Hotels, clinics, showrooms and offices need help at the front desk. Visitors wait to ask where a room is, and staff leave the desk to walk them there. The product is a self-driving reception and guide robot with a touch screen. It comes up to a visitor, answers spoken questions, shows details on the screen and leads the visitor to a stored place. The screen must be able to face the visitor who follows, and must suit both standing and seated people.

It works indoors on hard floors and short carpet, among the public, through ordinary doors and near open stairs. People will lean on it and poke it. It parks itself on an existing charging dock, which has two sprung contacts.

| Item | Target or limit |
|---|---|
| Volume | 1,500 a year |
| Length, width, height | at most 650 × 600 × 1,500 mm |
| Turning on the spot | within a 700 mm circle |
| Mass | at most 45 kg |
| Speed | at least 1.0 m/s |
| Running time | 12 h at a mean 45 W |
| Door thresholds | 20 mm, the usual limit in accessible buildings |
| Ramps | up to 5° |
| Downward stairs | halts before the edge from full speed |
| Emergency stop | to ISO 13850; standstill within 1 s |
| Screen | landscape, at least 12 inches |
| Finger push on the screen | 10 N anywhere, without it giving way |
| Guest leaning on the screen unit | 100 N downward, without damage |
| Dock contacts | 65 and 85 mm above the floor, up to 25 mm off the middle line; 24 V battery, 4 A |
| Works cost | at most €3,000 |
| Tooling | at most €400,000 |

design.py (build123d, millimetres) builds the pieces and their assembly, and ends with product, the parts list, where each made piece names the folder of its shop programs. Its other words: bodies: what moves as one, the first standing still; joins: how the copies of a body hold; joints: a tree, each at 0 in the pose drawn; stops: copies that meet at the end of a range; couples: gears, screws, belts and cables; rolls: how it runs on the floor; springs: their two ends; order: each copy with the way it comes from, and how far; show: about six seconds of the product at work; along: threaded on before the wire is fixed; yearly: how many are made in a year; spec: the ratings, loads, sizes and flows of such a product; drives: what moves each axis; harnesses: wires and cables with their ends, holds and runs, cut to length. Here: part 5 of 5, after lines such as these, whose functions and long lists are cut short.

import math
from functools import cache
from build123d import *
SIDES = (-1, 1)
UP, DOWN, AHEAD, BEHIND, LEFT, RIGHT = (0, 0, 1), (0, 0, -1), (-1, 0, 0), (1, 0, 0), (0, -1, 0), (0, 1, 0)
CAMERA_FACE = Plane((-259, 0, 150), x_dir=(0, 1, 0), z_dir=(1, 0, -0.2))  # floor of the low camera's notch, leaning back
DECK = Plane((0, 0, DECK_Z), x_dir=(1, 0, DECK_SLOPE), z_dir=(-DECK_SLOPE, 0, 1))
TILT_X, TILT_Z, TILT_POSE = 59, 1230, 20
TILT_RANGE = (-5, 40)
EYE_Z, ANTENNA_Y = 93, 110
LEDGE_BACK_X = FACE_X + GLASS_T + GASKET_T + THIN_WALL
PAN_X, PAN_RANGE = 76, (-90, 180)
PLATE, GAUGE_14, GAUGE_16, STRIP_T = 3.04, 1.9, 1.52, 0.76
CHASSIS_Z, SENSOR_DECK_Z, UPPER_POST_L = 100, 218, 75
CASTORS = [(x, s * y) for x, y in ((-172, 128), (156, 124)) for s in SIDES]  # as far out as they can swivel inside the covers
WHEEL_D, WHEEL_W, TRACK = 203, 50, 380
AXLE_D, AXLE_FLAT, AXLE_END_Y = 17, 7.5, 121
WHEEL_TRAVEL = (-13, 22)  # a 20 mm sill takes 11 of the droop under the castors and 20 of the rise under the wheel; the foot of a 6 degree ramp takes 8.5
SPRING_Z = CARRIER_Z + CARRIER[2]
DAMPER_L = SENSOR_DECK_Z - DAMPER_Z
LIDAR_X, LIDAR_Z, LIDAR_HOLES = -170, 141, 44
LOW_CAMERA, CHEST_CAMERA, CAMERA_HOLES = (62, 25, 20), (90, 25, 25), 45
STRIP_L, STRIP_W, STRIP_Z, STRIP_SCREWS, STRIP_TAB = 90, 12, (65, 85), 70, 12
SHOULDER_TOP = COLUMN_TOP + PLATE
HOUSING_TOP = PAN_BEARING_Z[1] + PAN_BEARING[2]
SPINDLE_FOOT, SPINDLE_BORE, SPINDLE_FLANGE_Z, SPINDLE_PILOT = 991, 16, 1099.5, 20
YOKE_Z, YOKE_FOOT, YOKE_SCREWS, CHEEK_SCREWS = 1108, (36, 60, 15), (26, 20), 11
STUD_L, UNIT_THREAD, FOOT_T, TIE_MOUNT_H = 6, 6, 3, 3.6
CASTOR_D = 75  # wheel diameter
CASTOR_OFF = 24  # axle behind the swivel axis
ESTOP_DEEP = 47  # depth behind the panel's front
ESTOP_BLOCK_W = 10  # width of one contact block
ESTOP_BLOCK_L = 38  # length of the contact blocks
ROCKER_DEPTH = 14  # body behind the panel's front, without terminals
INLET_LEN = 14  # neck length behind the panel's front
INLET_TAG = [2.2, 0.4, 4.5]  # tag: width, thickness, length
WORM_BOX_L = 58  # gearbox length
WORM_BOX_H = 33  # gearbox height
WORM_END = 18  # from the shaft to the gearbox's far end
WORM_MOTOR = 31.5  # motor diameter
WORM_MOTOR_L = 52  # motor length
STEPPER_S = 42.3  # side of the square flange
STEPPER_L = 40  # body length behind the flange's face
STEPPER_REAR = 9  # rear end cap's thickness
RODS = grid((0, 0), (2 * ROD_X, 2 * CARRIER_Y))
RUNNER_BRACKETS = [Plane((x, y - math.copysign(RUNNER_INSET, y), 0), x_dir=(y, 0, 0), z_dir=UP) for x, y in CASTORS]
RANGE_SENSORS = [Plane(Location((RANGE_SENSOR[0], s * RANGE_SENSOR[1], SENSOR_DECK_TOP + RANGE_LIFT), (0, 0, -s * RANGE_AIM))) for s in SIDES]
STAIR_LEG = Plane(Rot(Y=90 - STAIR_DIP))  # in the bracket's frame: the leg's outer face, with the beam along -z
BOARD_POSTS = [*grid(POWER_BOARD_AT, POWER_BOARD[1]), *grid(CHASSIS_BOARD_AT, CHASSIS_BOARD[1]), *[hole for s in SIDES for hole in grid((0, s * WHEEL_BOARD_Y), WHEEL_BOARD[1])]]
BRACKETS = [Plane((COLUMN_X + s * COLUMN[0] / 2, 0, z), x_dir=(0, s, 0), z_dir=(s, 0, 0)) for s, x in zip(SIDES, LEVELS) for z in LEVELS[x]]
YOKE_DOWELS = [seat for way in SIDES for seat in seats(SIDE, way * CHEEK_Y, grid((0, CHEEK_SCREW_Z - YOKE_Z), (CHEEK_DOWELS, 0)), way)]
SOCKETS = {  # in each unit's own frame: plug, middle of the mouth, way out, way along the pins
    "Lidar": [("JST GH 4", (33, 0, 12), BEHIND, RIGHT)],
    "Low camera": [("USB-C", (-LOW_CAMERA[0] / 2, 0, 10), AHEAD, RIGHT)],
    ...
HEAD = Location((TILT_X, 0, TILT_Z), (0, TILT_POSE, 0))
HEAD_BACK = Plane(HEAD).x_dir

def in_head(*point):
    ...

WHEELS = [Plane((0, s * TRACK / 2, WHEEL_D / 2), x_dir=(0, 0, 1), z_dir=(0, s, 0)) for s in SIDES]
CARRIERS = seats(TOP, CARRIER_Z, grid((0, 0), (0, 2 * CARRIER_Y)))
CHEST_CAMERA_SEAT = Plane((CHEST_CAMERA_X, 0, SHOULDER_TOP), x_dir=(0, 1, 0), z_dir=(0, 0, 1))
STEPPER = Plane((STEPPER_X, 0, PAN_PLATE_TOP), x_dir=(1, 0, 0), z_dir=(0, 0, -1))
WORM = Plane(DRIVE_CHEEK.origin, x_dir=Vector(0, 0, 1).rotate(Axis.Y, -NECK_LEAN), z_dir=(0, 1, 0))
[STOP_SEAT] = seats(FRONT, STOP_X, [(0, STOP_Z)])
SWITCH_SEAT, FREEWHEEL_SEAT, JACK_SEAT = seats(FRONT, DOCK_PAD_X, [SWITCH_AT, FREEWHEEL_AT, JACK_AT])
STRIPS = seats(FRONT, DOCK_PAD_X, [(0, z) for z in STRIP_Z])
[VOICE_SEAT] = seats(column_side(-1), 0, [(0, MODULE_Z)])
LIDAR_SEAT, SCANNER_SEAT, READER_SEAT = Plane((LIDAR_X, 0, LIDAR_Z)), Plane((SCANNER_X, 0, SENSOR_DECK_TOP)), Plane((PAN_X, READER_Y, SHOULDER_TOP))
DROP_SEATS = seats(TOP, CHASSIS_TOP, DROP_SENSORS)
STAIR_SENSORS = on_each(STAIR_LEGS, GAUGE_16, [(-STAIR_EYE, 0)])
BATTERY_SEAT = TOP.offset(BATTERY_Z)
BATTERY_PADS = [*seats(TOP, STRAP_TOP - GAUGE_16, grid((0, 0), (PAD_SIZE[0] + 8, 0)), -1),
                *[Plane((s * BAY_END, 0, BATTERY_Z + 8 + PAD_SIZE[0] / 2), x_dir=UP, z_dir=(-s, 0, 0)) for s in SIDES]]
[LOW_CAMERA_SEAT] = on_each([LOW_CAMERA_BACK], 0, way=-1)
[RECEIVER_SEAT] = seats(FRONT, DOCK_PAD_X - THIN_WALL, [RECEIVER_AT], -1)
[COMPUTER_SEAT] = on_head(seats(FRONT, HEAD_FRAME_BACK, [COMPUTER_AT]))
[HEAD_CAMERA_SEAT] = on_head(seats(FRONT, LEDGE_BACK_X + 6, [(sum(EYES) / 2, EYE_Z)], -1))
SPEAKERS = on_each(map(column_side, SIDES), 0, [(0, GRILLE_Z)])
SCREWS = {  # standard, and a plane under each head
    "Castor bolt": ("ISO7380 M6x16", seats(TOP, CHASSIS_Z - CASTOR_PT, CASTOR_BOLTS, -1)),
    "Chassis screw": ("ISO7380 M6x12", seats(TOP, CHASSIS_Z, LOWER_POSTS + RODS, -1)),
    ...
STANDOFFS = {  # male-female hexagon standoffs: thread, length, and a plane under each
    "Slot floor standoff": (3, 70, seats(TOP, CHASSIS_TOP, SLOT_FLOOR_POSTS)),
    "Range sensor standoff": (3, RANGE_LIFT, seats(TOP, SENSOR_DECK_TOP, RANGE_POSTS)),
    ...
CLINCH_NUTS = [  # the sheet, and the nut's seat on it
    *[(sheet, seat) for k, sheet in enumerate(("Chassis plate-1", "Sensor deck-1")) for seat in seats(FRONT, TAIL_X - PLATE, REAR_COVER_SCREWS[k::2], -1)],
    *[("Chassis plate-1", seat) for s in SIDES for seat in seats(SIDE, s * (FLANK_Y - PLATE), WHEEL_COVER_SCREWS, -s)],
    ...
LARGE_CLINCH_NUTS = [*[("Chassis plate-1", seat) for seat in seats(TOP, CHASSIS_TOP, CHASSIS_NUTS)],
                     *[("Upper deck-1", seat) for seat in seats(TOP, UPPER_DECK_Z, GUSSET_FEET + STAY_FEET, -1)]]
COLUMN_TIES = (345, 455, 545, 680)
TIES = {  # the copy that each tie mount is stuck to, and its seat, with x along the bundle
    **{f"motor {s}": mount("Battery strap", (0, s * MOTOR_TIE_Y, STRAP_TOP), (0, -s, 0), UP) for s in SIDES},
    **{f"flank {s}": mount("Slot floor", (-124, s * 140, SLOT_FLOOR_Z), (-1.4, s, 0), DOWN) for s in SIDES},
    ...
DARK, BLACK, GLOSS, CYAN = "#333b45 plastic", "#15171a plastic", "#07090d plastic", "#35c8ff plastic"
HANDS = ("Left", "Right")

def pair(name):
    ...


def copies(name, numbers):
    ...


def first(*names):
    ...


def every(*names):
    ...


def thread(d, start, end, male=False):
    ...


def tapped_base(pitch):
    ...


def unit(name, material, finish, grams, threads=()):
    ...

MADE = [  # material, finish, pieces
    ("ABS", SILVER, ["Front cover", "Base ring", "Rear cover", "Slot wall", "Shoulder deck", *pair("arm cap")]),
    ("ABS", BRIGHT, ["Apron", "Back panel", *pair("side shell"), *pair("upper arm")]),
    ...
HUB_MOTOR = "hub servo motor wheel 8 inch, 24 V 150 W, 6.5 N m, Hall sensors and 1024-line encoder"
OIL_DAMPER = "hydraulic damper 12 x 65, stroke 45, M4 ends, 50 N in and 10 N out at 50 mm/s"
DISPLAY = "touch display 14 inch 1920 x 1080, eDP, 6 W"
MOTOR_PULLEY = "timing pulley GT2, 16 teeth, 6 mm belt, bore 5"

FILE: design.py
BOUGHT = {
    "Hub stator": unit(HUB_MOTOR, "laminated steel", "steel", 1150),
    "Hub winding": unit(HUB_MOTOR, "copper", "copper", 480),
    "Hub rotor": unit(HUB_MOTOR, "die-cast aluminium", "black paint", 1200),
    "Hub tyre": unit(HUB_MOTOR, "rubber", "black rubber", 560),
    "Hub bearing inner": unit(HUB_MOTOR, "bearing steel", "steel", 12),
    "Hub bearing outer": unit(HUB_MOTOR, "bearing steel", "steel", 27),
    "Battery": unit("lithium-ion battery pack 24 V 30 Ah in a hard case, with protection board and thermistor", "ABS", "#1f62c4 plastic", 4500),
    "Lidar": unit("scanning lidar, 25 m, 5 V 2 W, UART", "PC", GLOSS, 190, tapped_base((LIDAR_HOLES, LIDAR_HOLES))),
    "Low camera": unit("depth camera 62 x 25 x 20, USB, 5 V 1.5 W", "aluminium", BLACK, 45, tapped_base((CAMERA_HOLES, 0))),
    "Chest camera": unit("depth camera 90 x 25 x 25, USB, 5 V 2 W", "aluminium", BLACK, 75, tapped_base((CAMERA_HOLES, 0))),
    "Drop sensor": unit("infrared drop sensor module, 5 V 0.1 W", "ABS", BLACK, 6),
    "Stair sensor": unit("narrow-beam time-of-flight sensor module, 2 m, 100 Hz, I2C, 5 V 0.2 W", "ABS", BLACK, 6),
    "Range sensor": unit("infrared time-of-flight range sensor module, I2C, 5 V 0.3 W", "ABS", BLACK, 22),
    "Floor scanner": unit("line-laser floor scanner module, 5 V 0.5 W", "ABS", BLACK, 55),
    "Dock receiver": unit("infrared docking receiver module, 5 V 0.05 W", "PC", GLOSS, 4),
    "Speaker box": unit("closed box speaker 60 x 60 x 62, 4 ohm 5 W", "ABS", BLACK, 170),
    "Voice module": unit("six-microphone voice module with stereo amplifier and USB hub, 24 V 4 W, 0.9 A with speakers and cameras", "aluminium", "dark grey paint", 120),
    "Computer": unit("Android computer module with Wi-Fi, 4G and CAN, on its heat sink, 24 V 8 W", "aluminium", "black paint", 110),
    "Head camera": unit("twin camera module, USB, 5 V 0.5 W", "PC", BLACK, 6),
    "Antenna": unit("adhesive Wi-Fi and 4G antenna with U.FL lead", "PET", BLACK, 1),
    "Touch glass": unit(DISPLAY, "glass", GLOSS, 280),
    "Display panel": unit(DISPLAY, "aluminium", "aluminium", 320),
    "Spindle pulley": unit("timing pulley GT2, 100 teeth, 6 mm belt, bore 25", "aluminium 6061", "aluminium", 77, [thread(4, (12.5, 0, 3.5), (19, 0, 3.5)), thread(4, (0, 12.5, 3.5), (0, 19, 3.5))]),
    "Encoder ring": unit("multipole magnet ring with index, 25 x 40 x 7", "hard ferrite", "black ferrite", 22),
    "Pan reader": unit("magnetic ring reader, A B Z, 5 V 0.1 W", "PA6", BLACK, 16),
    "Stop ring": unit("rubber washer 12 x 22 x 3", "rubber NBR", "black rubber", 1),
    "Bump stop": unit("hollow rubber spring 12 x 20 x 18", "rubber NR", "black rubber", 4.5),
    "Damper tube": unit(OIL_DAMPER, "steel", "black steel", 32, [thread(4, (0, 0, 0), (0, 0, -STUD_L), True)]),
    "Damper rod": unit(OIL_DAMPER, "stainless steel", "ground steel", 7, [thread(4, (0, 0, DAMPER_L), (0, 0, DAMPER_L - UNIT_THREAD))]),
    "Clutch lining": unit("friction washer 14.2 x 25 x 1", "phenolic friction lining", "#5a4632 plastic", 0.6),
    "Clutch spring": unit("clutch disc spring 25 x 12.2 x 0.7, 1.6 high when free, 600 N as fitted", "spring steel 51CrV4", "phosphated, dark grey", 2.05),
    "Grommet": unit("rubber grommet for hole 30, bore 24, sheet 3", "rubber EPDM", "black rubber", 3),
    "Tie mount": unit("self-adhesive cable tie mount 12 x 12", "PA6", "white plastic", 0.3),
    "Pan bearing inner": {"bought": "BEARING 6805"}, "Pan bearing outer": {"bought": "BEARING 6805"},
    "Tilt bearing inner": {"bought": "BEARING 688"}, "Tilt bearing outer": {"bought": "BEARING 688"},
    "Castor nut": {"bought": "ISO7040 M6"}, "Strip nut": {"bought": "ISO10511 M3"}, "Clinch nut": {"bought": "CLINCH M4"}, "Large clinch nut": {"bought": "CLINCH M5"},
    "Board standoff": {"bought": "STANDOFF M3x10"}, "Hood standoff": {"bought": "STANDOFF M3x12"},
    "Pan stop pin": {"bought": "ISO2338 4x10"}, "Tilt stop pin": {"bought": "ISO2338 5x12"}, "Cheek dowel": {"bought": "ISO2338 3x10"},
    "Pulley set screw": {"bought": "ISO4026 M4x6"}, "Tilt magnet": {"bought": "MAGNET 6x2.5"},
    "Castor plate": {"bought": "swivel castor, top plate 60 x 60, 75 x 25 polyurethane, offset 24, 60 kg", "material": "zinc steel", "finish": "zinc steel", "grams": 110},
    "Castor fork": {"bought": "swivel castor, top plate 60 x 60, 75 x 25 polyurethane, offset 24, 60 kg", "material": "zinc steel", "finish": "zinc steel", "grams": 165},
    "Castor wheel": {"bought": "swivel castor, top plate 60 x 60, 75 x 25 polyurethane, offset 24, 60 kg", "material": "rubber", "finish": "grey", "grams": 87},
    "Stop button body": {"bought": "emergency stop button for a 22 mm hole, mushroom 40, twist release, 2 NC", "material": "pa6", "finish": "black plastic", "grams": 14, "threads": [{"male": True, "d": 22, "pitch": 1.5, "from": [0, 0, -13], "to": [0, 0, -0.5]}]},
    "Stop button head": {"bought": "emergency stop button for a 22 mm hole, mushroom 40, twist release, 2 NC", "material": "pa6", "finish": "red plastic", "grams": 14},
    "Stop button nut": {"bought": "emergency stop button for a 22 mm hole, mushroom 40, twist release, 2 NC", "material": "pa6", "finish": "grey plastic", "grams": 4, "threads": [{"male": False, "d": 22, "pitch": 1.5, "from": [0, 0, -9.1], "to": [0, 0, -3]}]},
    "Stop button contacts": {"bought": "emergency stop button for a 22 mm hole, mushroom 40, twist release, 2 NC", "material": "pa6", "finish": "grey plastic", "grams": 28},
    **{f"{switch} switch {part}": unit("round rocker switch, hole 20, on-off, 6 A 250 V", material, f"{colour} plastic", grams)
       for switch, colour in (("Power", "black"), ("Freewheel", "yellow")) for part, material, grams in (("body", "pa6", 4.1), ("rocker", "pc", 1.6))},
    "Charge socket body": {"bought": "charging socket, barrel 5.5 x 2.5, M12 neck, 30 V 5 A", "material": "pa6, glass-filled", "finish": "black plastic", "grams": 2.01, "threads": [{"male": True, "d": 12, "pitch": 1, "from": [0, 0, -14], "to": [0, 0, 0]}]},
    "Charge socket metal": {"bought": "charging socket, barrel 5.5 x 2.5, M12 neck, 30 V 5 A", "material": "brass, nickel-plated", "finish": "nickel", "grams": 0.55},
    "Charge socket nut": {"bought": "charging socket, barrel 5.5 x 2.5, M12 neck, 30 V 5 A", "material": "brass, nickel-plated", "finish": "nickel", "grams": 2.07, "threads": [{"male": False, "d": 12, "pitch": 1, "from": [0, 0, -6.9], "to": [0, 0, -2.6]}]},
    "Tilt motor gearbox": {"bought": "worm gear motor 24 V 10 rpm, 3.5 N m, 58 x 40, shaft 8 mm", "material": "zinc alloy", "finish": "zinc alloy", "grams": 230, "threads": [{"male": False, "d": 4, "pitch": 0.7, "from": [-35, -15, 0], "to": [-35, -15, -6]}, {"male": False, "d": 4, "pitch": 0.7, "from": [-35, 15, 0], "to": [-35, 15, -6]}, {"male": False, "d": 4, "pitch": 0.7, "from": [13, -15, 0], "to": [13, -15, -6]}, {"male": False, "d": 4, "pitch": 0.7, "from": [13, 15, 0], "to": [13, 15, -6]}]},
    "Tilt motor can": {"bought": "worm gear motor 24 V 10 rpm, 3.5 N m, 58 x 40, shaft 8 mm", "material": "nickel steel", "finish": "nickel", "grams": 160},
    "Tilt motor tags": {"bought": "worm gear motor 24 V 10 rpm, 3.5 N m, 58 x 40, shaft 8 mm", "material": "brass", "finish": "brass", "grams": 0.22},
    "Tilt motor shaft": {"bought": "worm gear motor 24 V 10 rpm, 3.5 N m, 58 x 40, shaft 8 mm", "material": "steel", "finish": "steel", "grams": 18.7},
    "Pan motor caps": {"bought": "NEMA stepper motor 17, 42 x 40, D shaft 5, 0.4 N m", "material": "die-cast aluminium", "finish": "aluminium", "grams": 53.2, "threads": [{"male": False, "d": 3, "pitch": 0.5, "from": [-15.5, -15.5, 0], "to": [-15.5, -15.5, -4.5]}, {"male": False, "d": 3, "pitch": 0.5, "from": [-15.5, 15.5, 0], "to": [-15.5, 15.5, -4.5]}, {"male": False, "d": 3, "pitch": 0.5, "from": [15.5, -15.5, 0], "to": [15.5, -15.5, -4.5]}, {"male": False, "d": 3, "pitch": 0.5, "from": [15.5, 15.5, 0], "to": [15.5, 15.5, -4.5]}]},
    "Pan motor stator": {"bought": "NEMA stepper motor 17, 42 x 40, D shaft 5, 0.4 N m", "material": "laminated steel", "finish": "black paint", "grams": 222},
    "Pan motor shaft": {"bought": "NEMA stepper motor 17, 42 x 40, D shaft 5, 0.4 N m", "material": "stainless steel 303", "finish": "ground steel", "grams": 4.1},
    "Pan motor leads": {"bought": "NEMA stepper motor 17, 42 x 40, D shaft 5, 0.4 N m", "material": "copper wire in pvc", "finish": "red plastic", "grams": 0.23},
    "Motor pulley": unit(MOTOR_PULLEY, "aluminium 6061", "aluminium", 3.3, [thread(3, (2.5, 0, 3), (6.5, 0, 3)), thread(3, (0, 2.5, 3), (0, 6.5, 3))]),
    "Motor pulley set screws": unit(MOTOR_PULLEY, "steel 45H", "black steel", 0.27, [thread(3, (2.5, 0, 3), (5.5, 0, 3), True), thread(3, (0, 2.5, 3), (0, 5.5, 3), True)]),
    "Pan belt": {"bought": "timing belt round-tooth 2 mm, 6 wide, endless, 254 long, 127 teeth", "material": "rubber", "finish": "black rubber", "grams": 2.3, "flexible": True},
    "Circlip": {"bought": "shaft circlip DIN 471 25 x 1.2, groove 23.9 x 1.3", "material": "spring steel", "finish": "blackened spring steel", "grams": 1.8, "flexible": True},
    "Guide bush": unit("linear ball bush 12 x 21 x 57, long, 657 N", "bearing steel", "ground steel", 80),
    **{name: {"bought": standard, "finish": "black steel"} for name, (standard, _) in SCREWS.items()},
    **{name: unit(f"hexagon standoff M{d} x {length}, male-female", "brass", "nickel", round(length * d * d / 45, 1), [thread(d, (0, 0, 0), (0, 0, -STUD_L), True), thread(d, (0, 0, length), (0, 0, max(0.8, length - 10)))])
       for name, (d, length, _) in STANDOFFS.items()}}

BONDED = [("Camera bezel", "Front cover"), ("Camera window", "Front cover"), ("Sensor band", "Base ring"), ("Dock receiver", "Dock panel"),
          ("Visor", "Chest panel"), ("Emblem", "Chest panel"), ("Collar lens", "Shoulder deck"), ("Deck plate", "Shoulder deck"),
          ("Microphone gasket", "Shoulder deck"), ("Microphone board", "Microphone gasket"), ("Glass gasket", "Head bezel"), ("Touch glass", "Glass gasket"), ("Head camera", "Head bezel"),
          ("Antenna", "Head bezel"), ("Tilt magnet", "Idle hub"), ("Encoder ring", "Spindle pulley"),
          *[(name, "Sensor band") for name in pair("range window")], *[(name, "Rear cover") for name in pair("tail light")],
          *zip(pair("wheel arch"), pair("wheel cover")), *zip(pair("side light"), pair("wheel arch"))]
FITTINGS = {"Clinch nut": CLINCH_NUTS, "Large clinch nut": LARGE_CLINCH_NUTS, "Tie mount": list(TIES.values())}
PRESSED = [*[(f"{name}-{k}", sheet) for name in ("Clinch nut", "Large clinch nut") for k, (sheet, _) in enumerate(FITTINGS[name], 1)],
           *[(copy, "Sensor deck-1") for copy in copies("Board standoff", len(BOARD_POSTS))],
           *[(f"{name}-{k}", f"Guide rod-{k}") for name in ("Stop ring", "Bump stop") for k in range(1, 5)],
           *[(f"{name}-{k}", f"{seat}-1") for k in (1, 2) for name, seat in (("Hood standoff", "Head frame"), ("Pan stop pin", "Pan housing"))],
           ("Pan bearing outer-1", "Pan housing-1"), ("Pan bearing inner-2", "Pan spindle-1"), *[(copy, "Yoke foot-1") for copy in copies("Cheek dowel", 4)],
           ("Pan stop pin-3", "Pan spindle-1"), ("Tilt stop pin-1", "Drive cheek-1"), ("Tilt bearing outer-1", "Idle cheek-1"), ("Tilt bearing outer-2", "Drive cheek-1"),
           ("Tilt bearing inner-2", "Tilt motor shaft-1")]  # this last one is a push fit, size on size


def mounts_on(*hosts):
    return [f"{name}-{k}" for name, table in FITTINGS.items() for k, (host, _) in enumerate(table, 1) if host in hosts]


BODIES = {
    "frame": ["Chassis plate-1"],
    **{f"{hand.lower()} carrier": [*[f"{name}-{k}" for name in ("Axle carrier", "Axle clamp", "Damper tube", "Hub stator", "Hub winding")],
                                   *copies("Hub bearing inner", (k, k + 2)), *copies("Guide bush", (k, k + 2)), *copies("Axle screw", range(4 * k - 3, 4 * k + 1))] for k, hand in enumerate(HANDS, 1)},
    **{f"{hand.lower()} wheel": [f"Hub rotor-{k}", f"Hub tyre-{k}", *copies("Hub bearing outer", (k, k + 2))] for k, hand in enumerate(HANDS, 1)},
    **{f"castor {part} {k}": [f"Castor {part}-{k}"] for part in ("fork", "wheel") for k in range(1, 5)},
    "pan rotor": first("Pan motor shaft", "Motor pulley", "Motor pulley set screws"),
    "neck": [*first("Pan spindle", "Circlip", "Spindle pulley", "Encoder ring", "Tilt stop pin", "Yoke foot", "Idle cheek", "Drive cheek", "Tilt motor gearbox", "Tilt motor can", "Tilt motor tags", "Tilt encoder board", *pair("neck cowl")),
             *copies("Pan bearing inner", 2), *copies("Pulley set screw", 2), *copies("Tilt bearing outer", 2), *copies("Cheek dowel", 4), "Pan stop pin-3", *mounts_on("Idle cheek-1", "Tilt motor gearbox-1"),
             *every("Yoke screw", "Cheek screw", "Tilt motor screw", "Encoder screw", "Encoder standoff", "Cowl screw")],
    "head": [*first("Head frame", "Head bezel", "Head housing", "Hinge hood", "Glass gasket", "Touch glass", "Display panel", "Tilt bracket", "Computer", "Head camera", "Antenna", "Idle hub", "Drive hub", "Tilt magnet", "Tilt motor shaft"),
             *first("Clutch lining", "Clutch spring", "Clutch cap"), *every("Clutch screw"),
             *copies("Tilt bearing inner", 2), *copies("Hood standoff", 2), *mounts_on("Head frame-1", "Tilt bracket-1"), *every("Hub screw", "Tilt bracket screw", "Computer screw", "Head screw", "Hood screw")],
    "stop button": ["Stop button head-1"],
    "rocker": ["Power switch rocker-1"],
    "freewheel rocker": ["Freewheel switch rocker-1"]}

JOINTS = [
    *[joint for hand, wheel, carrier in zip(("left", "right"), WHEELS, CARRIERS) for joint in (
        {"name": f"{hand} springing", "type": "slide", "on": "frame", "moves": f"{hand} carrier", "at": carrier.origin, "axis": UP, "range": WHEEL_TRAVEL},
        {"name": f"{hand} wheel", "type": "hinge", "on": f"{hand} carrier", "moves": f"{hand} wheel", "at": wheel.origin, "axis": LEFT})],
    *[joint for k, (x, y) in enumerate(CASTORS, 1) for joint in (
        {"name": f"castor swivel {k}", "type": "hinge", "on": "frame", "moves": f"castor fork {k}", "at": (x, y, CHASSIS_Z), "axis": UP},
        {"name": f"castor wheel {k}", "type": "hinge", "on": f"castor fork {k}", "moves": f"castor wheel {k}", "at": (x + CASTOR_OFF, y, CASTOR_D / 2), "axis": LEFT})],
    {"name": "head pan", "type": "hinge", "on": "frame", "moves": "neck", "at": (PAN_X, 0, HOUSING_TOP), "axis": UP, "range": PAN_RANGE},
    {"name": "pan rotor", "type": "hinge", "on": "frame", "moves": "pan rotor", "at": STEPPER.origin, "axis": UP},
    {"name": "head tilt", "type": "hinge", "on": "neck", "moves": "head", "at": (TILT_X, 0, TILT_Z), "axis": RIGHT, "range": [limit - TILT_POSE for limit in TILT_RANGE]},
    {"name": "stop button", "type": "slide", "on": "frame", "moves": "stop button", "at": STOP_SEAT.origin, "axis": AHEAD, "range": (0, 5), "holds_by": first("Stop button head", "Stop button body")},
    {"name": "power switch", "type": "hinge", "on": "frame", "moves": "rocker", "at": SWITCH_SEAT.origin, "axis": LEFT, "range": (0, 20), "holds_by": first("Power switch rocker", "Power switch body")},
    {"name": "freewheel switch", "type": "hinge", "on": "frame", "moves": "freewheel rocker", "at": FREEWHEEL_SEAT.origin, "axis": LEFT, "range": (0, 20), "holds_by": first("Freewheel switch rocker", "Freewheel switch body")}]


# ---------------------------------------------------------------- order of assembly

def put(names, way=None, travel=40):
    return {"put": [names] if isinstance(names, str) else names, **({"from": [round(v, 5) for v in way], "travel": travel} if way is not None else {})}


def fit(name, numbers=None, planes=None, travel=None):
    """Steps that bring these copies in, each along its own axis."""
    planes = planes or (SCREWS | STANDOFFS)[name][-1]
    travel = travel or (float(SCREWS[name][0].rpartition("x")[2]) + 6 if name in SCREWS else 12)
    ways = {}
    for k in range(1, len(planes) + 1) if numbers is None else numbers:
        ways.setdefault(tuple(round(v, 5) for v in planes[k - 1].z_dir), []).append(f"{name}-{k}")
    return [put(names, way, travel) for way, names in ways.items()]


def fittings(host):
    """Steps for the clinch nuts and tie mounts of one copy."""
    return [step for name, table in FITTINGS.items()
            for step in fit(name, [k for k, row in enumerate(table, 1) if row[0] == host], [row[1] for row in table])]


def aside(name, steps, way, travel):
    return [{"group": name, "steps": steps}, put(f"@{name}", way, travel)]


def wheel_steps(k, hand):
    """The rods go in with their carrier, which spaces them while they are screwed down."""
    own = (k, k + 2)
    return aside(f"{hand} drive", [
        put(f"Axle carrier-{k}"), put(copies("Guide bush", own), UP),
        put([*[f"Hub {part}-{k}" for part in ("stator", "winding", "rotor", "tyre")], *copies("Hub bearing inner", own), *copies("Hub bearing outer", own)], DOWN, 150),
        put(f"Axle clamp-{k}", DOWN, 100), *fit("Axle screw", range(4 * k - 3, 4 * k + 1)), put([f"Damper tube-{k}", f"Damper rod-{k}"], UP, 50),
        put(copies("Guide rod", own), UP, 110), put(copies("Stop ring", own), DOWN, 110), put(copies("Bump stop", own), UP), put(copies("Wheel spring", own), UP, 90)], UP, 240)


def runner_steps(k, bracket):
    return aside(f"runner {k}", [put(f"Runner bracket-{k}"), put(f"Sill runner-{k}", -bracket.y_dir), *fit("Runner screw", (2 * k - 1, 2 * k))], DOWN, 110)


def wheel_cover_steps(k, hand, out):
    return [*aside(f"{hand} wheel cover", [
        put(f"{hand} wheel cover-1"), put(f"{hand} wheel arch-1", out), put(f"{hand} side light-1", out),
        put(f"Light board-{k}", -Vector(out)), *fit("Side lamp screw", (2 * k - 1, 2 * k))], out, 90), *fit("Wheel cover screw", range(3 * k - 2, 3 * k + 1), travel=30)]


def side_steps(k, hand, out):
    return aside(f"{hand} side", [
        put(f"{hand} side shell-1"), put(f"Arm liner-{k}", out), *[put(f"{hand} {name}-1", out, 60) for name in ("inner arm", "upper arm", "forearm", "arm cap")],
        *fit("Arm screw", range(6 * k - 5, 6 * k + 1))], out, 120)


def bracket_steps(k, out):
    nuts = fittings(f"Shell bracket-{k}")
    return aside(f"bracket {k}", [put(f"Shell bracket-{k}"), *nuts], out, 40) if nuts else [put(f"Shell bracket-{k}", out)]


ORDER = [
    put("Chassis plate-1"), *fittings("Chassis plate-1"),
    *[put([f"Castor {part}-{k}" for part in ("plate", "fork", "wheel")], DOWN) for k in range(1, 5)],
    *[{"put": copies("Castor bolt", range(k, 17, 2)), "path": [(0, 0, -18), (0, s * 50, 0), (0, 0, -100)]} for k, s in enumerate(SIDES, 1)], put(copies("Castor nut", 16), UP),
    *aside("low camera", [put("Camera bracket-1"), put("Low camera-1", AHEAD), *fit("Low camera screw")], UP, 80), *fit("Camera bracket screw"),
    put(copies("Drop sensor", 3), UP), *fit("Drop sensor screw"),
    put(copies("Lower post", 4), UP, 90), *wheel_steps(1, "Left"), *wheel_steps(2, "Right"), *fit("Chassis screw"),
    *aside("battery strap", [put("Battery strap-1"), put(copies("Battery pad", 2), DOWN, 70), *fittings("Battery strap-1")], UP, 130), *fit("Strap screw"),
    *aside("lidar", [put("Lidar bracket-1"), put("Lidar-1", UP), *fit("Lidar screw")], DOWN, 220), *fit("Lidar bracket screw"),
    *[step for k, bracket in enumerate(RUNNER_BRACKETS, 1) for step in runner_steps(k, bracket)], *fit("Runner bracket screw"),
    *fit("Slot floor standoff"), *aside("slot floor", [put("Slot floor-1"), *fittings("Slot floor-1")], UP, 60), *fit("Slot floor screw"),
    *aside("sensor deck", [
        put("Sensor deck-1"), *fittings("Sensor deck-1"), put(copies("Board standoff", len(BOARD_POSTS)), DOWN), put(copies("Grommet", 6), UP),
        put(["Column-1", *copies("Upper post", 4)], UP), *fit("Column foot screw"), *fit("Upper post screw"), put("Slot wall-1", DOWN), *fit("Slot wall screw"),
        *fit("Tail lamp standoff"), put(copies("Light board", (3, 4)), DOWN), *fit("Tail lamp screw")], UP, 60), *fit("Sensor deck screw"), *fit("Damper screw"),
    *[step for k in (1, 2) for step in aside(f"stair sensor {k}", [
        put(f"Stair sensor bracket-{k}"), put(f"Stair sensor-{k}", STAIR_LEG.z_dir), *fit("Stair sensor screw", (2 * k - 1, 2 * k))], UP, 60)], *fit("Stair bracket screw"),
    put("Floor scanner-1", UP), *fit("Scanner screw"), *fit("Range sensor standoff"), put(copies("Range sensor", 2), UP), *fit("Range sensor screw"),
    *aside("base ring", [put("Base ring-1"), put("Sensor band-1", BEHIND, 400), put(first(*pair("range window")), AHEAD, 80)], AHEAD, 400), *fit("Ring screw"), *fit("Ring side screw"),
    put([*first("Power board", "Chassis board"), *copies("Wheel board", 2)], UP, 90), *fit("Board screw"),
    *aside("dock panel", [
        put("Dock panel-1"), put(copies("Charging strip", 2), BEHIND), *fit("Strip screw"), put(copies("Strip nut", 4), AHEAD, 50),
        put("Dock receiver-1", AHEAD, 50), put(first("Charge socket body", "Charge socket metal"), BEHIND), put("Charge socket nut-1", AHEAD, 50),
        *[put(first(f"{switch} switch body", f"{switch} switch rocker"), BEHIND) for switch in ("Power", "Freewheel")]], BEHIND, 60), *fit("Dock panel screw", travel=55),
    *aside("upper deck", [put("Upper deck-1"), *fittings("Upper deck-1"), put(copies("Grommet", (7, 8)), UP)], UP, 680), *fit("Upper deck screw"),
    put(copies("Column gusset", 2), UP), *fit("Gusset screw"),
    *[step for k, stay in enumerate(copies("Skirt stay", 2), 1) for step in aside(f"stay {k}", [put(stay), *fittings(stay)], UP, 40)], *fit("Stay screw"), *fittings("Column-1"),
    *[step for k, bracket in enumerate(BRACKETS, 1) for step in bracket_steps(k, bracket.z_dir)], *fit("Bracket screw"),
    *fit("Speaker box", planes=SPEAKERS, travel=60), *fit("Speaker screw"), put("Voice module-1", LEFT, 60), *fit("Voice module screw"),
    *fit("Neck board standoff"), put("Neck board-1", RIGHT, 60), *fit("Neck board screw"),
    *aside("shoulder plate", [put("Shoulder plate-1"), put("Grommet-9", UP), *fittings("Shoulder plate-1"), put(first("Chest camera", "Pan reader"), UP),
                              *fit("Chest camera screw"), *fit("Reader screw"), *fit("Pan standoff"),
                              *fit("Collar lamp standoff"), put("Collar board-1", UP), *fit("Collar lamp screw")], UP, 40), *fit("Column top screw"),
    *aside("pan unit", [
        put("Pan housing-1"), put(first("Pan bearing inner", "Pan bearing outer"), DOWN), put(copies("Pan stop pin", 2), UP),
        *aside("spindle", [put("Pan spindle-1"), put(["Pan bearing inner-2", "Pan bearing outer-2"], DOWN, 115), put("Pan stop pin-3", UP)], UP, 125), put("Circlip-1", DOWN),
        *aside("pan plate", [put("Pan plate-1"), *fittings("Pan plate-1")], DOWN, 50), *fit("Housing screw"),
        put(first(*[f"Pan motor {part}" for part in ("caps", "stator", "shaft", "leads")]), UP, 120), *fit("Pan motor screw"),
        put(first("Motor pulley", "Motor pulley set screws"), DOWN), put("Spindle pulley-1", DOWN), put("Pulley set screw-1", BEHIND), put("Pulley set screw-2", RIGHT),
        {"put": ["Pan belt-1"], "in_place": "wound"},  # the endless belt is slipped over the flanges with the motor slid in
        put("Encoder ring-1", DOWN)], UP, 60), *fit("Pan plate screw"),
    *aside("battery", [put("Battery tray-1"), *fit("Battery pad", (3, 4), BATTERY_PADS), put("Battery-1", UP, 70)], DOWN, 170), *fit("Battery screw"),
    *aside("front cover", [put("Front cover-1"), put("Bumper-1", AHEAD, 160), put("Camera bezel-1", AHEAD), put("Camera window-1", -CAMERA_FACE.z_dir),
                           put("Nose bracket-1", BEHIND, 250), *fit("Front cover screw")], AHEAD, 260), *fit("Nose screw"),
    *wheel_cover_steps(1, "Left", LEFT), *wheel_cover_steps(2, "Right", RIGHT),
    *aside("rear cover", [put("Rear cover-1"), put("Left tail light-1", LEFT), put("Right tail light-1", RIGHT)], BEHIND, 180), *fit("Rear cover screw", travel=50),
    *aside("front skirt", [put("Front skirt-1"), put("Apron-1", AHEAD, 200), *fit("Apron screw")], AHEAD, 300), *fit("Front skirt screw"),
    put("Rear skirt-1", BEHIND, 300), *fit("Rear skirt screw", travel=70), *fit("Skirt side screw"),
    *side_steps(1, "Left", LEFT), *side_steps(2, "Right", RIGHT), *fit("Side shell screw"),
    *aside("chest", [put("Chest panel-1"), put(first("Visor", "Emblem"), AHEAD)], AHEAD, 80), *fit("Chest screw"),
    *aside("shoulder deck", [put("Shoulder deck-1"), put("Collar lens-1", DOWN), put("Microphone gasket-1", DOWN, 80), put("Microphone board-1", DOWN, 80)], UP, 130),
    *fit("Deck screw", travel=80), put("Deck plate-1", DECK.z_dir),
    *aside("yoke foot", [put("Yoke foot-1"), *fit("Cheek dowel", planes=YOKE_DOWELS)], UP, 40), *fit("Yoke screw"),

    *aside("idle cheek", [put("Idle cheek-1"), put(first("Tilt bearing inner", "Tilt bearing outer"), LEFT), *fittings("Idle cheek-1"),
                          *fit("Encoder standoff"), put("Tilt encoder board-1", RIGHT), *fit("Encoder screw")], LEFT, 40),
    *aside("drive cheek", [put("Drive cheek-1"), put(["Tilt bearing inner-2", "Tilt bearing outer-2"], RIGHT), put("Tilt stop pin-1", RIGHT),
                           put(first(*[f"Tilt motor {part}" for part in ("gearbox", "can", "tags", "shaft")]), LEFT), *fit("Tilt motor screw"), *fittings("Tilt motor gearbox-1")], RIGHT, 60), *fit("Cheek screw"),
    put("Left neck cowl-1", LEFT, 60), put("Right neck cowl-1", RIGHT, 60), *fit("Cowl screw"),
    *aside("head", [
        put("Head frame-1"), put(copies("Hood standoff", 2), -HEAD_BACK), *fittings("Head frame-1"), put("Computer-1", HEAD_BACK), *fit("Computer screw"),
        *aside("tilt bracket", [put("Tilt bracket-1"), *fittings("Tilt bracket-1")], HEAD_BACK, 40), *fit("Tilt bracket screw"),
        *aside("face", [put("Head bezel-1"), put("Glass gasket-1", -HEAD_BACK), put(first("Touch glass", "Display panel"), -HEAD_BACK), put(first("Head camera", "Antenna"), HEAD_BACK)], -HEAD_BACK, 40),
        put("Head housing-1", HEAD_BACK, 90), *fit("Head screw", travel=30)], AHEAD, 90),
    *aside("idle hub", [put("Idle hub-1"), put("Tilt magnet-1", RIGHT)], LEFT, 40), *fit("Hub screw"),
    *[put(copy, RIGHT) for copy in first("Clutch lining", "Drive hub", "Clutch spring", "Clutch cap")], *fit("Clutch screw"), put("Hinge hood-1", HEAD_BACK, 90), *fit("Hood screw", travel=70),
    *aside("back panel", [put("Back panel-1"), put(first("Stop button body", "Stop button head"), BEHIND), put("Stop button nut-1", AHEAD), put("Stop button contacts-1", AHEAD)], BEHIND, 100),
    *fit("Back screw", travel=60)]


# ---------------------------------------------------------------- wiring

def port(board, ref):
    return {"board": board, "ref": ref}


def plug(name, seat, number=1, which=0):
    """The end in a bought unit's socket."""
    by, at, out, row = SOCKETS[name][which]
    mouth = Plane(seat.location * Plane(at, x_dir=row, z_dir=out).location)
    return {"on": f"{name}-{number}", "by": by, "at": mouth.origin, "out": mouth.z_dir, "row": mouth.x_dir}


def terminal(copy, by, at, out, row=None, pitch=None):
    return {"on": copy, "by": by, "at": at, "out": out, **({"row": row} if row else {}), **({"pitch": pitch} if pitch else {})}


def tied(bundle, *names):
    """Holds for a bundle of this diameter at these tie mounts."""
    return {name: {"tie": f"Tie mount-{list(TIES).index(name) + 1}", "at": TIES[name][1].offset(TIE_MOUNT_H + bundle / 2).origin, "along": TIES[name][1].x_dir} for name in names}


def strands(nets, start, pins, end, size, amps, end_pins=None):
    """Wires from these pins of one end to the other end's pins, which count from 1 unless they are given. amps: in supply and return."""
    signals = iter(("yellow", "green", "blue", "white", "orange", "violet", "grey"))
    return [[net, f"{start}.{pin}", f"{end}.{far}", f"{size} {'black' if net == 'GND' else 'red' if net in RAILS else next(signals)}", amps if net in (*RAILS, *DRIVEN, "GND") else 0.02]
            for net, pin, far in zip(nets.split(), pins or range(1, 20), end_pins or range(1, 20))]


def harness(name, after, ends, holds, runs, wires, cover="twisted", covered=99, pairs=()):
    """Each run lists its ends, holds and points; the free length after each end or hold is taken in turn from CUT_LENGTHS. covered: how many runs have the cover."""
    lengths = iter(CUT_LENGTHS.get(name, ()))
    runs = [[item for stop in run[:-1] for item in ([stop, next(lengths, 0)] if isinstance(stop, str) else [stop])] + run[-1:] for run in runs]
    ready_made = isinstance(wires, dict)
    return {"name": name, "after": after, "ends": ends, "holds": holds, "runs": runs if ready_made or not cover else [{"via": run, "cover": cover} for run in runs[:covered]] + runs[covered:],
            **({"cables": [{**wires, "from": "a", "to": "b"}]} if ready_made else {"wires": wires, "cables": list(pairs)})}


def lead(name, after, start, end, way, wires, holds=None):
    return harness(name, after, {"a": start, "b": end}, holds or {}, [["a", *way, "b"]], wires)


def plain(nets, size, amps):
    return strands(nets, "a", None, "b", size, amps)


def side_harnesses(k, s, hand):
    board, tie = f"Wheel board-{k}", f"motor {s}"
    return [
        lead(f"{hand} drive feed", board, {**port(POWER, f"J{k + 1}"), "keyed": "label"}, {**port(board, "J1"), "keyed": "label"}, [(110, s * 66, 274), f"feed {s}", (64, s * 152, 252), (22, s * 150, 278)],
             [*strands(f"DRIVE_{hand[0]}>VDRIVE GND", "a", (1, 4), "b", "AWG18", 5.4, (1, 4)), *strands("CANH CANL", "a", (2, 5), "b", "AWG24", 0, (2, 5)),
              *strands("+24V RELEASE", "a", (3, 6), "b", "AWG22", 0.1, (3, 6))], tied(5.4, f"feed {s}")),
        harness(f"{hand} motor", board, {"motor": terminal(f"Hub stator-{k}", "lead", (0, s * AXLE_END_Y, WHEEL_D / 2), (0, -s, 0), BEHIND, 0.8), "phases": port(board, "J2"), "sensors": port(board, "J3")},
                {**tied(5.6, tie), "fork": {"at": (0, s * 56, 250), "along": UP}},
                [["motor", (0, s * 100, 114), (0, s * 80, 160), tie, (0, s * 44, 190), (0, s * 54, 219), "fork", (-s * 8, s * 72, 274), "phases"], ["fork", (s * 8, s * 72, 266), "sensors"]],
                [*strands("U V W", "motor", None, "phases", "AWG18 silicone", 5.4), *strands("+5V GND HALL_U HALL_V HALL_W ENC_A ENC_B", "motor", range(4, 11), "sensors", "AWG28 flex", 0.05)], None),
        lead(f"{hand} range sensor", BASE_BOARD, {**port(BASE_BOARD, f"J{k + 2}"), "keyed": "label"}, plug("Range sensor", RANGE_SENSORS[k - 1], k), [(-166, s * 80, 274)], plain(f"+5V GND SCL_{k} SDA_{k}", "AWG28", 0.06)),
        lead(f"{hand} stair sensor", BASE_BOARD, {**port(BASE_BOARD, f"J{k + 5}"), "keyed": "label"}, plug("Stair sensor", STAIR_SENSORS[k - 1], k), [(-124, s * 72, 252), f"stair {s}", (-82, s * 136, 242)],
             plain(f"+5V GND SCL_{k + 2} SDA_{k + 2}", "AWG28", 0.04), tied(2, f"stair {s}"))]


POWER, BASE_BOARD, TOP_BOARD = first("Power board", "Chassis board", "Neck board")
RAILS = ("VBAT", "+24V", "HEAD_24V", "VOICE_24V", "+5V", "+3V3", "DOCK", "JACK", "FUSED_LOGIC", "DRIVE_L>VDRIVE", "DRIVE_R>VDRIVE")
DRIVEN = ("U", "V", "W", "TILT_A", "TILT_B", "PAN_1A", "PAN_1B", "PAN_2A", "PAN_2B", "RUN", "RUN_B", "FREEWHEEL", "SPEAKER_P", "SPEAKER_N")
USB = {"kind": "USB cable", "d": 3.2, "amps": 0.4}
CUT_LENGTHS = {
    "Battery": (85, 65, 115, 95, 100), "Chassis link": (80, 95, 85), "Floor scanner": (100,), "Front loom": (125, 55, 162, 112, 178, 156, 112, 178),
    "Tail loom": (135, 165, 100, 200, 115), "Rear panel loom": (165, 110, 135, 145, 112, 132, 130),
    "Trunk": (125, 113, 93, 139, 150, 100, 80, 95, 80, 95), "Low camera": (110, 275, 113, 93, 139, 135),
    "Left speaker": (125,), "Right speaker": (95, 90), "Voice feed": (90,), "Chest camera": (105,), "Pan reader": (140, 75), "Pan motor": (175,), "Collar lamp": (100, 75),
    "Microphones": (170, 80), "Neck loom": (24, 290, 69, 100, 36, 59, 65, 145), "Display": (65,), "Head camera": (70,), "Antenna": (60,),
    **{f"{hand} {name}": lengths for hand in HANDS
       for name, lengths in (("drive feed", (115, 140)), ("motor", (112, 88, 75, 65)), ("range sensor", (115,)), ("stair sensor", (85, 75)))}}

# Rails. VBAT: battery, 24 V (29.4 V full), 14 A. DRIVE_L, DRIVE_R: VBAT by two 30 A relays in series and a 7.5 A fuse each, 5.4 A (11 A for seconds).
# +24V: VBAT by a 5 A fuse and the power switch, 3.5 A. RUN: +24V by the stop button, 1.3 A, for both head motors. HEAD_24V: +24V by a 1.5 A fuse, 0.6 A, for computer and display.
# VOICE_24V: +24V by a 2 A fuse, 0.9 A, for voice module, speakers and depth cameras. +5V: a converter on the power board (2 A), and on each wheel board and the neck board (0.5 A).
# +3V3: a regulator beside each controller.
# Charging, 4 A: strips and socket, by the rear panel loom, a pair of diodes each, a switch, a shunt and a 5 A fuse. The power board senses both inputs and the pack's thermistor;
# a live cord in the socket drops the first drive relay. Strips, socket and switches sit on the dock panel; the rear cover carries no wire.
# Stop button: both contacts are in the trunk. RUN cuts the head motors at once; RUN and RUN_B each drop a drive relay after a second, of which controlled braking takes 0.8.
# RELEASE: +24V by a transistor and a 0.25 A fuse, 0.07 A; the motors can't feed it. It falls with the stop button, the power switch or the controller, and a relay on each wheel board then shorts its motor.
# The freewheel switch is only an input: it drops the first drive relay, and keeps RELEASE on while both stop contacts are closed and the robot rolls under 0.7 m/s. No friction brakes, no fans.
# Hub motors with their Hall sensors and encoders: wheel boards, by the motor leads. Pan stepper (A4988) and pan reader: neck board, by their own leads.
# Tilt motor (DRV8871) and tilt encoder: neck board, by the neck loom, which also takes HEAD_24V, a twisted pair for CAN and a screened one for USB to the computer.
# Lidar, drop, stair, range and dock sensors, floor scanner and base lamps: chassis board. Depth cameras, microphones and speakers: voice module.
HARNESSES = [
    harness("Battery", POWER,  # the pack is unplugged with the rear cover off
            {"a": plug("Battery", BATTERY_SEAT) | {"after": "@battery"}, "b": port(POWER, "J1"), "thermistor": plug("Battery", BATTERY_SEAT, which=1) | {"after": "@battery"}, "sense": port(POWER, "J8")},
            {**tied(7.4, "battery"), "fork": {"at": (112, -4, 186), "along": (-1, 0, 0.3)}},
            [["a", (140, 0, 162), "fork"], ["thermistor", (126, -16, 164), "fork"], ["fork", (72, -3, 194), (54, -3, 219), "battery", (66, -8, 283), "b"], ["battery", (62, -18, 280), "sense"]],
            [*plain("GND VBAT", "AWG14 silicone", 14), *strands("PACK_HEAT GND", "thermistor", None, "sense", "AWG26", 0.01)], None),
    *side_harnesses(1, -1, "Left"), *side_harnesses(2, 1, "Right"),
    lead("Chassis link", POWER, port(POWER, "J6"), port(BASE_BOARD, "J1"), [(76, -35, 256), "link 1", "link -1", (-96, -33, 256)],
         plain("+5V GND CANH CANL BAT_SENSE RUN_SENSE DOCK_IR DROP_REAR TAIL_DATA", "AWG26", 1.3), tied(3.6, "link 1", "link -1")),
    lead("Floor scanner", BASE_BOARD, port(BASE_BOARD, "J5"), plug("Floor scanner", SCANNER_SEAT), [(-198, 30, 276)], plain("+5V GND SCAN_TX SCAN_RX", "AWG28", 0.1)),
    harness("Front loom", BASE_BOARD,
            {"a": port(BASE_BOARD, "J2"), "lidar": plug("Lidar", LIDAR_SEAT), **{f"drop {k}": plug("Drop sensor", DROP_SEATS[k - 1], k) for k in (1, 2)}, **{f"lamp {k}": port(f"Light board-{k}", "J1") for k in (1, 2)}},
            {**tied(2.4, "flank -1", "flank 1"), "fork": {"at": (-96, 4, 186), "along": (1, 0, 1)}},
            [["a", (-94, 9, 260), (-76, 5, 222), "fork", (-118, 1, 160), "lidar"],
             *[run for k, s in enumerate(SIDES, 1) for run in (["fork", (-114, s * 35, 165), f"flank {s}", (-144, s * 185, 156), f"drop {k}"],
                                                                [f"flank {s}", (-156, s * 180, 158), (-122, s * 226, 130), (-95, s * 238, 103), f"lamp {k}"])]],
            [*strands("+5V GND LIDAR_TX LIDAR_RX", "a", None, "lidar", "AWG28", 0.4),
             *strands("+5V GND DROP_L", "a", (5, 6, 7), "drop 1", "AWG28", 0.02), *strands("+5V GND SIDE_DATA>DATA", "a", (9, 10, 8), "lamp 1", "AWG28", 0.25),
             *strands("+5V GND DROP_R", "a", (11, 12, 13), "drop 2", "AWG28", 0.02), *strands("+5V GND SIDE_DATA>DATA", "a", (15, 16, 14), "lamp 2", "AWG28", 0.25)]),
    harness("Tail loom", POWER, {"a": port(POWER, "J7"), "left": port("Light board-3", "J1"), "right": port("Light board-4", "J1"), "drop": plug("Drop sensor", DROP_SEATS[2], 3)},
            {**tied(1.8, "tail"), "post": {"tie": "Lower post-3", "at": (189, -68, 172), "along": DOWN}},
            [["a", (166, -80, 256), (172, -96, 236), (173, -94, 208), "post", (165, -95, 156), (128, -155, 190), "left"], ["post", (182, -34, 146), "drop"], ["post", (160, -45, 158), "tail", (128, 155, 198), "right"]],
            [*strands("+5V GND TAIL_DATA>DATA", "a", None, "left", "AWG28", 0.25), *strands("+5V GND TAIL_DATA>DATA", "a", (4, 5, 6), "right", "AWG28", 0.25), *strands("+5V GND DROP_REAR", "a", (7, 8, 9), "drop", "AWG28", 0.02)]),
    harness("Rear panel loom", "@dock panel",  # soldered and plugged to the panel on the bench; its plug passes the grommet
            {"a": port(POWER, "J4"), "receiver": plug("Dock receiver", RECEIVER_SEAT),
             "switch": terminal("Power switch body-1", "spade 4.8", SWITCH_SEAT.offset(-ROCKER_DEPTH - 1).origin, AHEAD, UP, 7),
             "freewheel": terminal("Freewheel switch body-1", "spade 4.8", FREEWHEEL_SEAT.offset(-ROCKER_DEPTH - 1).origin, AHEAD, UP, 7),
             "socket": terminal("Charge socket metal-1", "solder", JACK_SEAT.from_local_coords((0, -2, -INLET_LEN - INLET_TAG[2])), AHEAD, DOWN, 4),
             "strips": terminal("Charging strip-2", "spade 6.3", STRIPS[1].from_local_coords((STRIP_L / 2 + STRIP_T / 2, 0, -STRIP_TAB)), AHEAD),
             "return": terminal("Charging strip-1", "spade 6.3", STRIPS[0].from_local_coords((STRIP_L / 2 + STRIP_T / 2, 0, -STRIP_TAB)), AHEAD)},
            {"post": {"tie": "Lower post-4", "at": (186, 66, 172), "along": DOWN}},
            [["a", (166, 82, 274), (172, 98, 238), (173, 94, 208), "post", (184, 44, 140), (208, 20, 130), "socket"], ["post", (182, 40, 142), (212, 6, 128), "receiver"], ["post", (176, 30, 146), (188, -14, 136), "switch"],
             ["post", (190, 74, 152), (212, 70, 134), (221, 60, 106), (220, 49, 88), "strips"], ["post", (190, 77, 150), (212, 75, 132), (221, 66, 104), (220, 50, 69), "return"], ["post", (174, 40, 152), (184, 6, 162), "freewheel"]],
            [*strands("DOCK", "a", [1], "strips", "AWG20", 4), *strands("GND", "a", [7], "return", "AWG20", 4), *strands("JACK GND", "a", (2, 8), "socket", "AWG20", 4),
             *strands("FUSED_LOGIC +24V", "a", (3, 5), "switch", "AWG20", 3.5), *strands("+24V FREEWHEEL", "a", (11, 10), "freewheel", "AWG20", 0.01),
             *strands("+5V GND DOCK_IR", "a", (6, 9, 12), "receiver", "AWG26", 0.01)], "braid", 1),
    harness("Trunk", TOP_BOARD,
            {"a": port(POWER, "J5"), "b": port(TOP_BOARD, "J1"),
             **{f"stop {s} {block}": terminal("Stop button contacts-1", "ferrule", STOP_SEAT.from_local_coords((s * ESTOP_BLOCK_L / 2, block * ESTOP_BLOCK_W / 2, 8 - ESTOP_DEEP)), (0, s, 0))
                for s in SIDES for block in SIDES}},
            {**tied(5.8, *[f"back {z}" for z in COLUMN_TIES]), "fork": {"at": (44, 0, 775), "along": UP}},
            [["a", (80, 18, 272), (58, 2, 297), *[f"back {z}" for z in COLUMN_TIES], (36, 22, 718), (6, 34, 750), "b"], [f"back {COLUMN_TIES[-1]}", "fork"],
             *[["fork", (52, s * (39 + 3 * block), 806 + 3 * block), f"stop {s} {block}"] for s in SIDES for block in SIDES]],
            [*strands("+24V GND", "a", (1, 6), "b", "AWG22", 1.7), *strands("CANH CANL", "a", (5, 10), "b", "AWG24", 0, (3, 4)), *strands("RUN GND", "a", (8, 7), "b", "AWG22", 1.3, (5, 6)),
             *strands("+24V", "a", [2], "stop -1 -1", "AWG22", 1.3), *strands("RUN", "a", [9], "stop 1 -1", "AWG22", 1.3),
             *strands("+24V", "a", [3], "stop -1 1", "AWG22", 0.04), *strands("RUN_B", "a", [4], "stop 1 1", "AWG22", 0.04)]),
    lead("Low camera", TOP_BOARD, plug("Low camera", LOW_CAMERA_SEAT), plug("Voice module", VOICE_SEAT),
         [(-232, -76, 150), (-200, -82, 160), "low camera", (-112, -40, 167), (-84, -12, 190), (-74, -6, 222), (-72, -4, 297), *[f"front {z}" for z in COLUMN_TIES], (-50, -24, 718), (-26, -30, 755)],
         USB, tied(USB["d"], "low camera", *[f"front {z}" for z in COLUMN_TIES])),
    lead("Left speaker", TOP_BOARD, plug("Voice module", VOICE_SEAT, which=1), plug("Speaker box", SPEAKERS[0]), [], plain("SPEAKER_P SPEAKER_N", "AWG24", 1.1)),
    lead("Right speaker", TOP_BOARD, plug("Voice module", VOICE_SEAT, which=2), plug("Speaker box", SPEAKERS[1], 2), [(-42, -30, 765), "speaker", (-38, 36, 728)], plain("SPEAKER_P SPEAKER_N", "AWG24", 1.1), tied(2.8, "speaker")),
    lead("Voice feed", TOP_BOARD, port(TOP_BOARD, "J5"), plug("Voice module", VOICE_SEAT, which=3), [(-68, 0, 842)], plain("VOICE_24V GND", "AWG24", 0.9)),
    lead("Chest camera", "@shoulder plate", plug("Chest camera", CHEST_CAMERA_SEAT), plug("Voice module", VOICE_SEAT, which=4), [(-42, -30, 972), (-30, -40, 952)], USB),
    lead("Pan reader", "@shoulder plate", port(TOP_BOARD, "J6"), plug("Pan reader", READER_SEAT), [(7, 60, 912), (8, 42, 956), "reader", (30, -27, 974)], plain("+5V GND PAN_A PAN_B PAN_Z", "AWG28", 0.02), tied(2.2, "reader")),
    lead("Pan motor", "@pan unit", port(TOP_BOARD, "J3"), terminal("Pan motor leads-1", "lead", STEPPER.from_local_coords((0, -STEPPER_S / 2 - 12, STEPPER_REAR * 0.6 - STEPPER_L)), RIGHT, BEHIND, 1.26),
         [(-6, 42, 958), (2, 58, 1022)], plain("PAN_1A PAN_1B PAN_2A PAN_2B", "AWG26", 1)),
    lead("Collar lamp", "@shoulder plate", port(TOP_BOARD, "J4"), port("Collar board-1", "J1"), [(-36, 44, 956), "post", (-52, 22, 1000)], plain("+5V GND COLLAR_DATA>DATA", "AWG28", 0.36),
         {"post": {"tie": "Pan standoff-2", "at": (-57, 51, 984), "along": UP}}),
    lead("Microphones", "@pan unit", plug("Voice module", VOICE_SEAT, which=5), port("Microphone board-1", "J1"), [(6, -42, 958), (-10, -56, 1016), "shoulder", (-46, -4, 1030)],
         plain("+3V3 GND CLOCK WORD DATA_0 DATA_1 DATA_2", "AWG28", 0.01), tied(2.6, "shoulder")),
    harness("Neck loom", "@drive cheek",
            {"a": port(TOP_BOARD, "J2") | {"fitted_in_place": True}, "encoder": port("Tilt encoder board-1", "J1"), "computer": plug("Computer", COMPUTER_SEAT) | {"after": "@head"}, "voice": plug("Voice module", VOICE_SEAT, which=6),
             "motor": terminal("Tilt motor tags-1", "solder", WORM.from_local_coords((WORM_END - WORM_BOX_L - WORM_MOTOR_L - 5.5, 0, -WORM_BOX_H / 2 - 1.4)), LEFT, WORM.y_dir, WORM_MOTOR * 0.66)},
            {**tied(4.2, "pan", "neck"), **tied(3.4, "tilt"), "head": tied(3.4, "head")["head"] | {"after": "@head"}},
            [["a", "pan", (52, 14, 934), (PAN_X - 4, 2, 944), (PAN_X, 0, SHOULDER_TOP + 5), (PAN_X, 0, SPINDLE_FOOT), (PAN_X, -2, YOKE_Z), "neck", "tilt", in_head(-24, -6, 22), in_head(-35, 8, 29), "head", "computer"],
             ["neck", "encoder"], ["neck", (68, -16, 1133), "motor"], ["voice", (48, -10, 852), (42, 20, 858), (22, 25, 878), "pan"]],
            [*strands("HEAD_24V GND", "a", None, "computer", "AWG26 flex", 0.6), *strands("TILT_A TILT_B", "a", (5, 6), "motor", "AWG26 flex", 0.6),
             *strands("+3V3 GND TILT_ANGLE", "a", (7, 8, 9), "encoder", "AWG28 flex", 0.02)], None,
            pairs=[{"kind": "2x0.08 twisted pair robot cable", "d": 1.6, "from": "a", "to": "computer", "cores": [["CANH", "3", "3", "yellow", 0.02], ["CANL", "4", "4", "green", 0.02]]},
                   {"kind": "2x0.05 screened twisted pair robot cable", "d": 1.9, "from": "voice", "to": "computer",
                    "cores": [["USB_DP", "1", "5", "green", 0.02], ["USB_DM", "2", "6", "white", 0.02], ["SCREEN", "3", "7", "screen", 0]]}]),
    lead("Display", "@face", plug("Computer", COMPUTER_SEAT, which=1), plug("Display panel", Plane(HEAD)), [], {"kind": "FFC 40-way 0.5 pitch", "d": 0.3, "amps": 0.4}),
    lead("Head camera", "@face", plug("Computer", COMPUTER_SEAT, which=2), plug("Head camera", HEAD_CAMERA_SEAT), [in_head(-44, 100, 68), in_head(-50, 88, 88)], plain("+5V GND CAMERA_DP CAMERA_DM", "AWG30", 0.1)),
    lead("Antenna", "@face", plug("Computer", COMPUTER_SEAT, which=3) | {"exit": LEFT, "row": HEAD_BACK}, terminal("Antenna-1", "lead", in_head(LEDGE_BACK_X + 1, ANTENNA_Y + 8, EYE_Z - 5), Plane(HEAD).x_dir * 0.4 - Plane(HEAD).z_dir),
         [in_head(-40, 120, 54)], {"kind": "coax", "d": 1.1, "amps": 0.1})]

product = {
    "name": "Reception and guide robot",
    "yearly": 1500,
    "pieces": {**{name: {"folder": name.lower().replace(" ", "_"), "material": material, "finish": finish} for material, finish, names in MADE for name in names}, **BOUGHT},
    "bodies": BODIES,
    "joins": [*[[*first(*names), "glue"] for names in BONDED], *[[*names, "press"] for names in PRESSED],
              *[[f"Tie mount-{k}", host, "glue"] for k, (host, _) in enumerate(TIES.values(), 1)],
              *[[f"Guide bush-{k}", f"Axle carrier-{2 - k % 2}", "glue"] for k in range(1, 5)],  # retaining compound
              *[[f"Battery pad-{k}", "Battery strap-1" if k < 3 else "Battery tray-1", "glue"] for k in range(1, 5)],
              *[[*first(*names), "snap"] for names in (("Power switch body", "Dock panel"), ("Freewheel switch body", "Dock panel"), ("Bumper", "Front cover"), ("Circlip", "Pan spindle"))]],
    "joints": JOINTS,
    "stops": [stop for k, hand in enumerate(("left", "right"), 1) for stop in (
        {"joint": f"{hand} springing", "at": WHEEL_TRAVEL[0], "between": [f"Axle carrier-{k}", f"Stop ring-{k}"]},
        {"joint": f"{hand} springing", "at": WHEEL_TRAVEL[1], "between": [f"Guide bush-{k}", f"Bump stop-{k}"]})],
    "couples": [{"follows": "pan rotor", "drive": "head pan", "between": first("Motor pulley", "Spindle pulley"), "belt": "Pan belt-1"}],
    "springs": [{"copy": f"Wheel spring-{k}", "from": ["left carrier" if y < 0 else "right carrier", (x, y, SPRING_Z)], "to": ["frame", (x, y, SENSOR_DECK_Z)]} for k, (x, y) in enumerate(RODS, 1)],
    "rolls": {"along": AHEAD, "wheels": [["left wheel", "Hub tyre-1"], ["right wheel", "Hub tyre-2"], *[[f"castor wheel {k}", f"Castor wheel-{k}"] for k in range(1, 5)]]},
    "drives": [*[{"joint": f"{hand} wheel", "by": [f"Hub stator-{k}", f"Hub rotor-{k}"], "rated": 6.5, "peak": 13, "speed": 678} for k, hand in enumerate(("left", "right"), 1)],
               {"joint": "head pan", "by": first("Pan motor caps", "Pan motor shaft"), "rated": 1.7, "peak": 2.3, "speed": 90},  # 0.28 and 0.38 N m at the motor
               {"joint": "head tilt", "by": first("Tilt motor gearbox", "Tilt motor shaft"), "rated": 2, "peak": 2.3, "speed": 48}],  # what the clutch passes
    "harnesses": HARNESSES,
    "order": ORDER,
    "show": [{"light": True, "seconds": 0.3},
             {"move": {"roll": 400, "head tilt": -20}, "seconds": 1.2},
             {"move": {"head pan": 45, "head tilt": 18}, "seconds": 0.9},
             {"move": {"head tilt": 0}, "seconds": 0.5},
             {"move": {"roll": 900, "head pan": 160}, "seconds": 1.5},
             {"move": {"head pan": 0}, "seconds": 1.8}],
    "spec": {"grams": 37000, "size": [558, 525, 1350], "volts": 24, "watts": 45, "run_hours": 12,
             "loads": [{"on": "Touch glass-1", "newtons": 10, "way": HEAD_BACK},  # a finger
                       {"on": "Head housing-1", "newtons": 100, "way": DOWN}]}}  # a guest leans on it
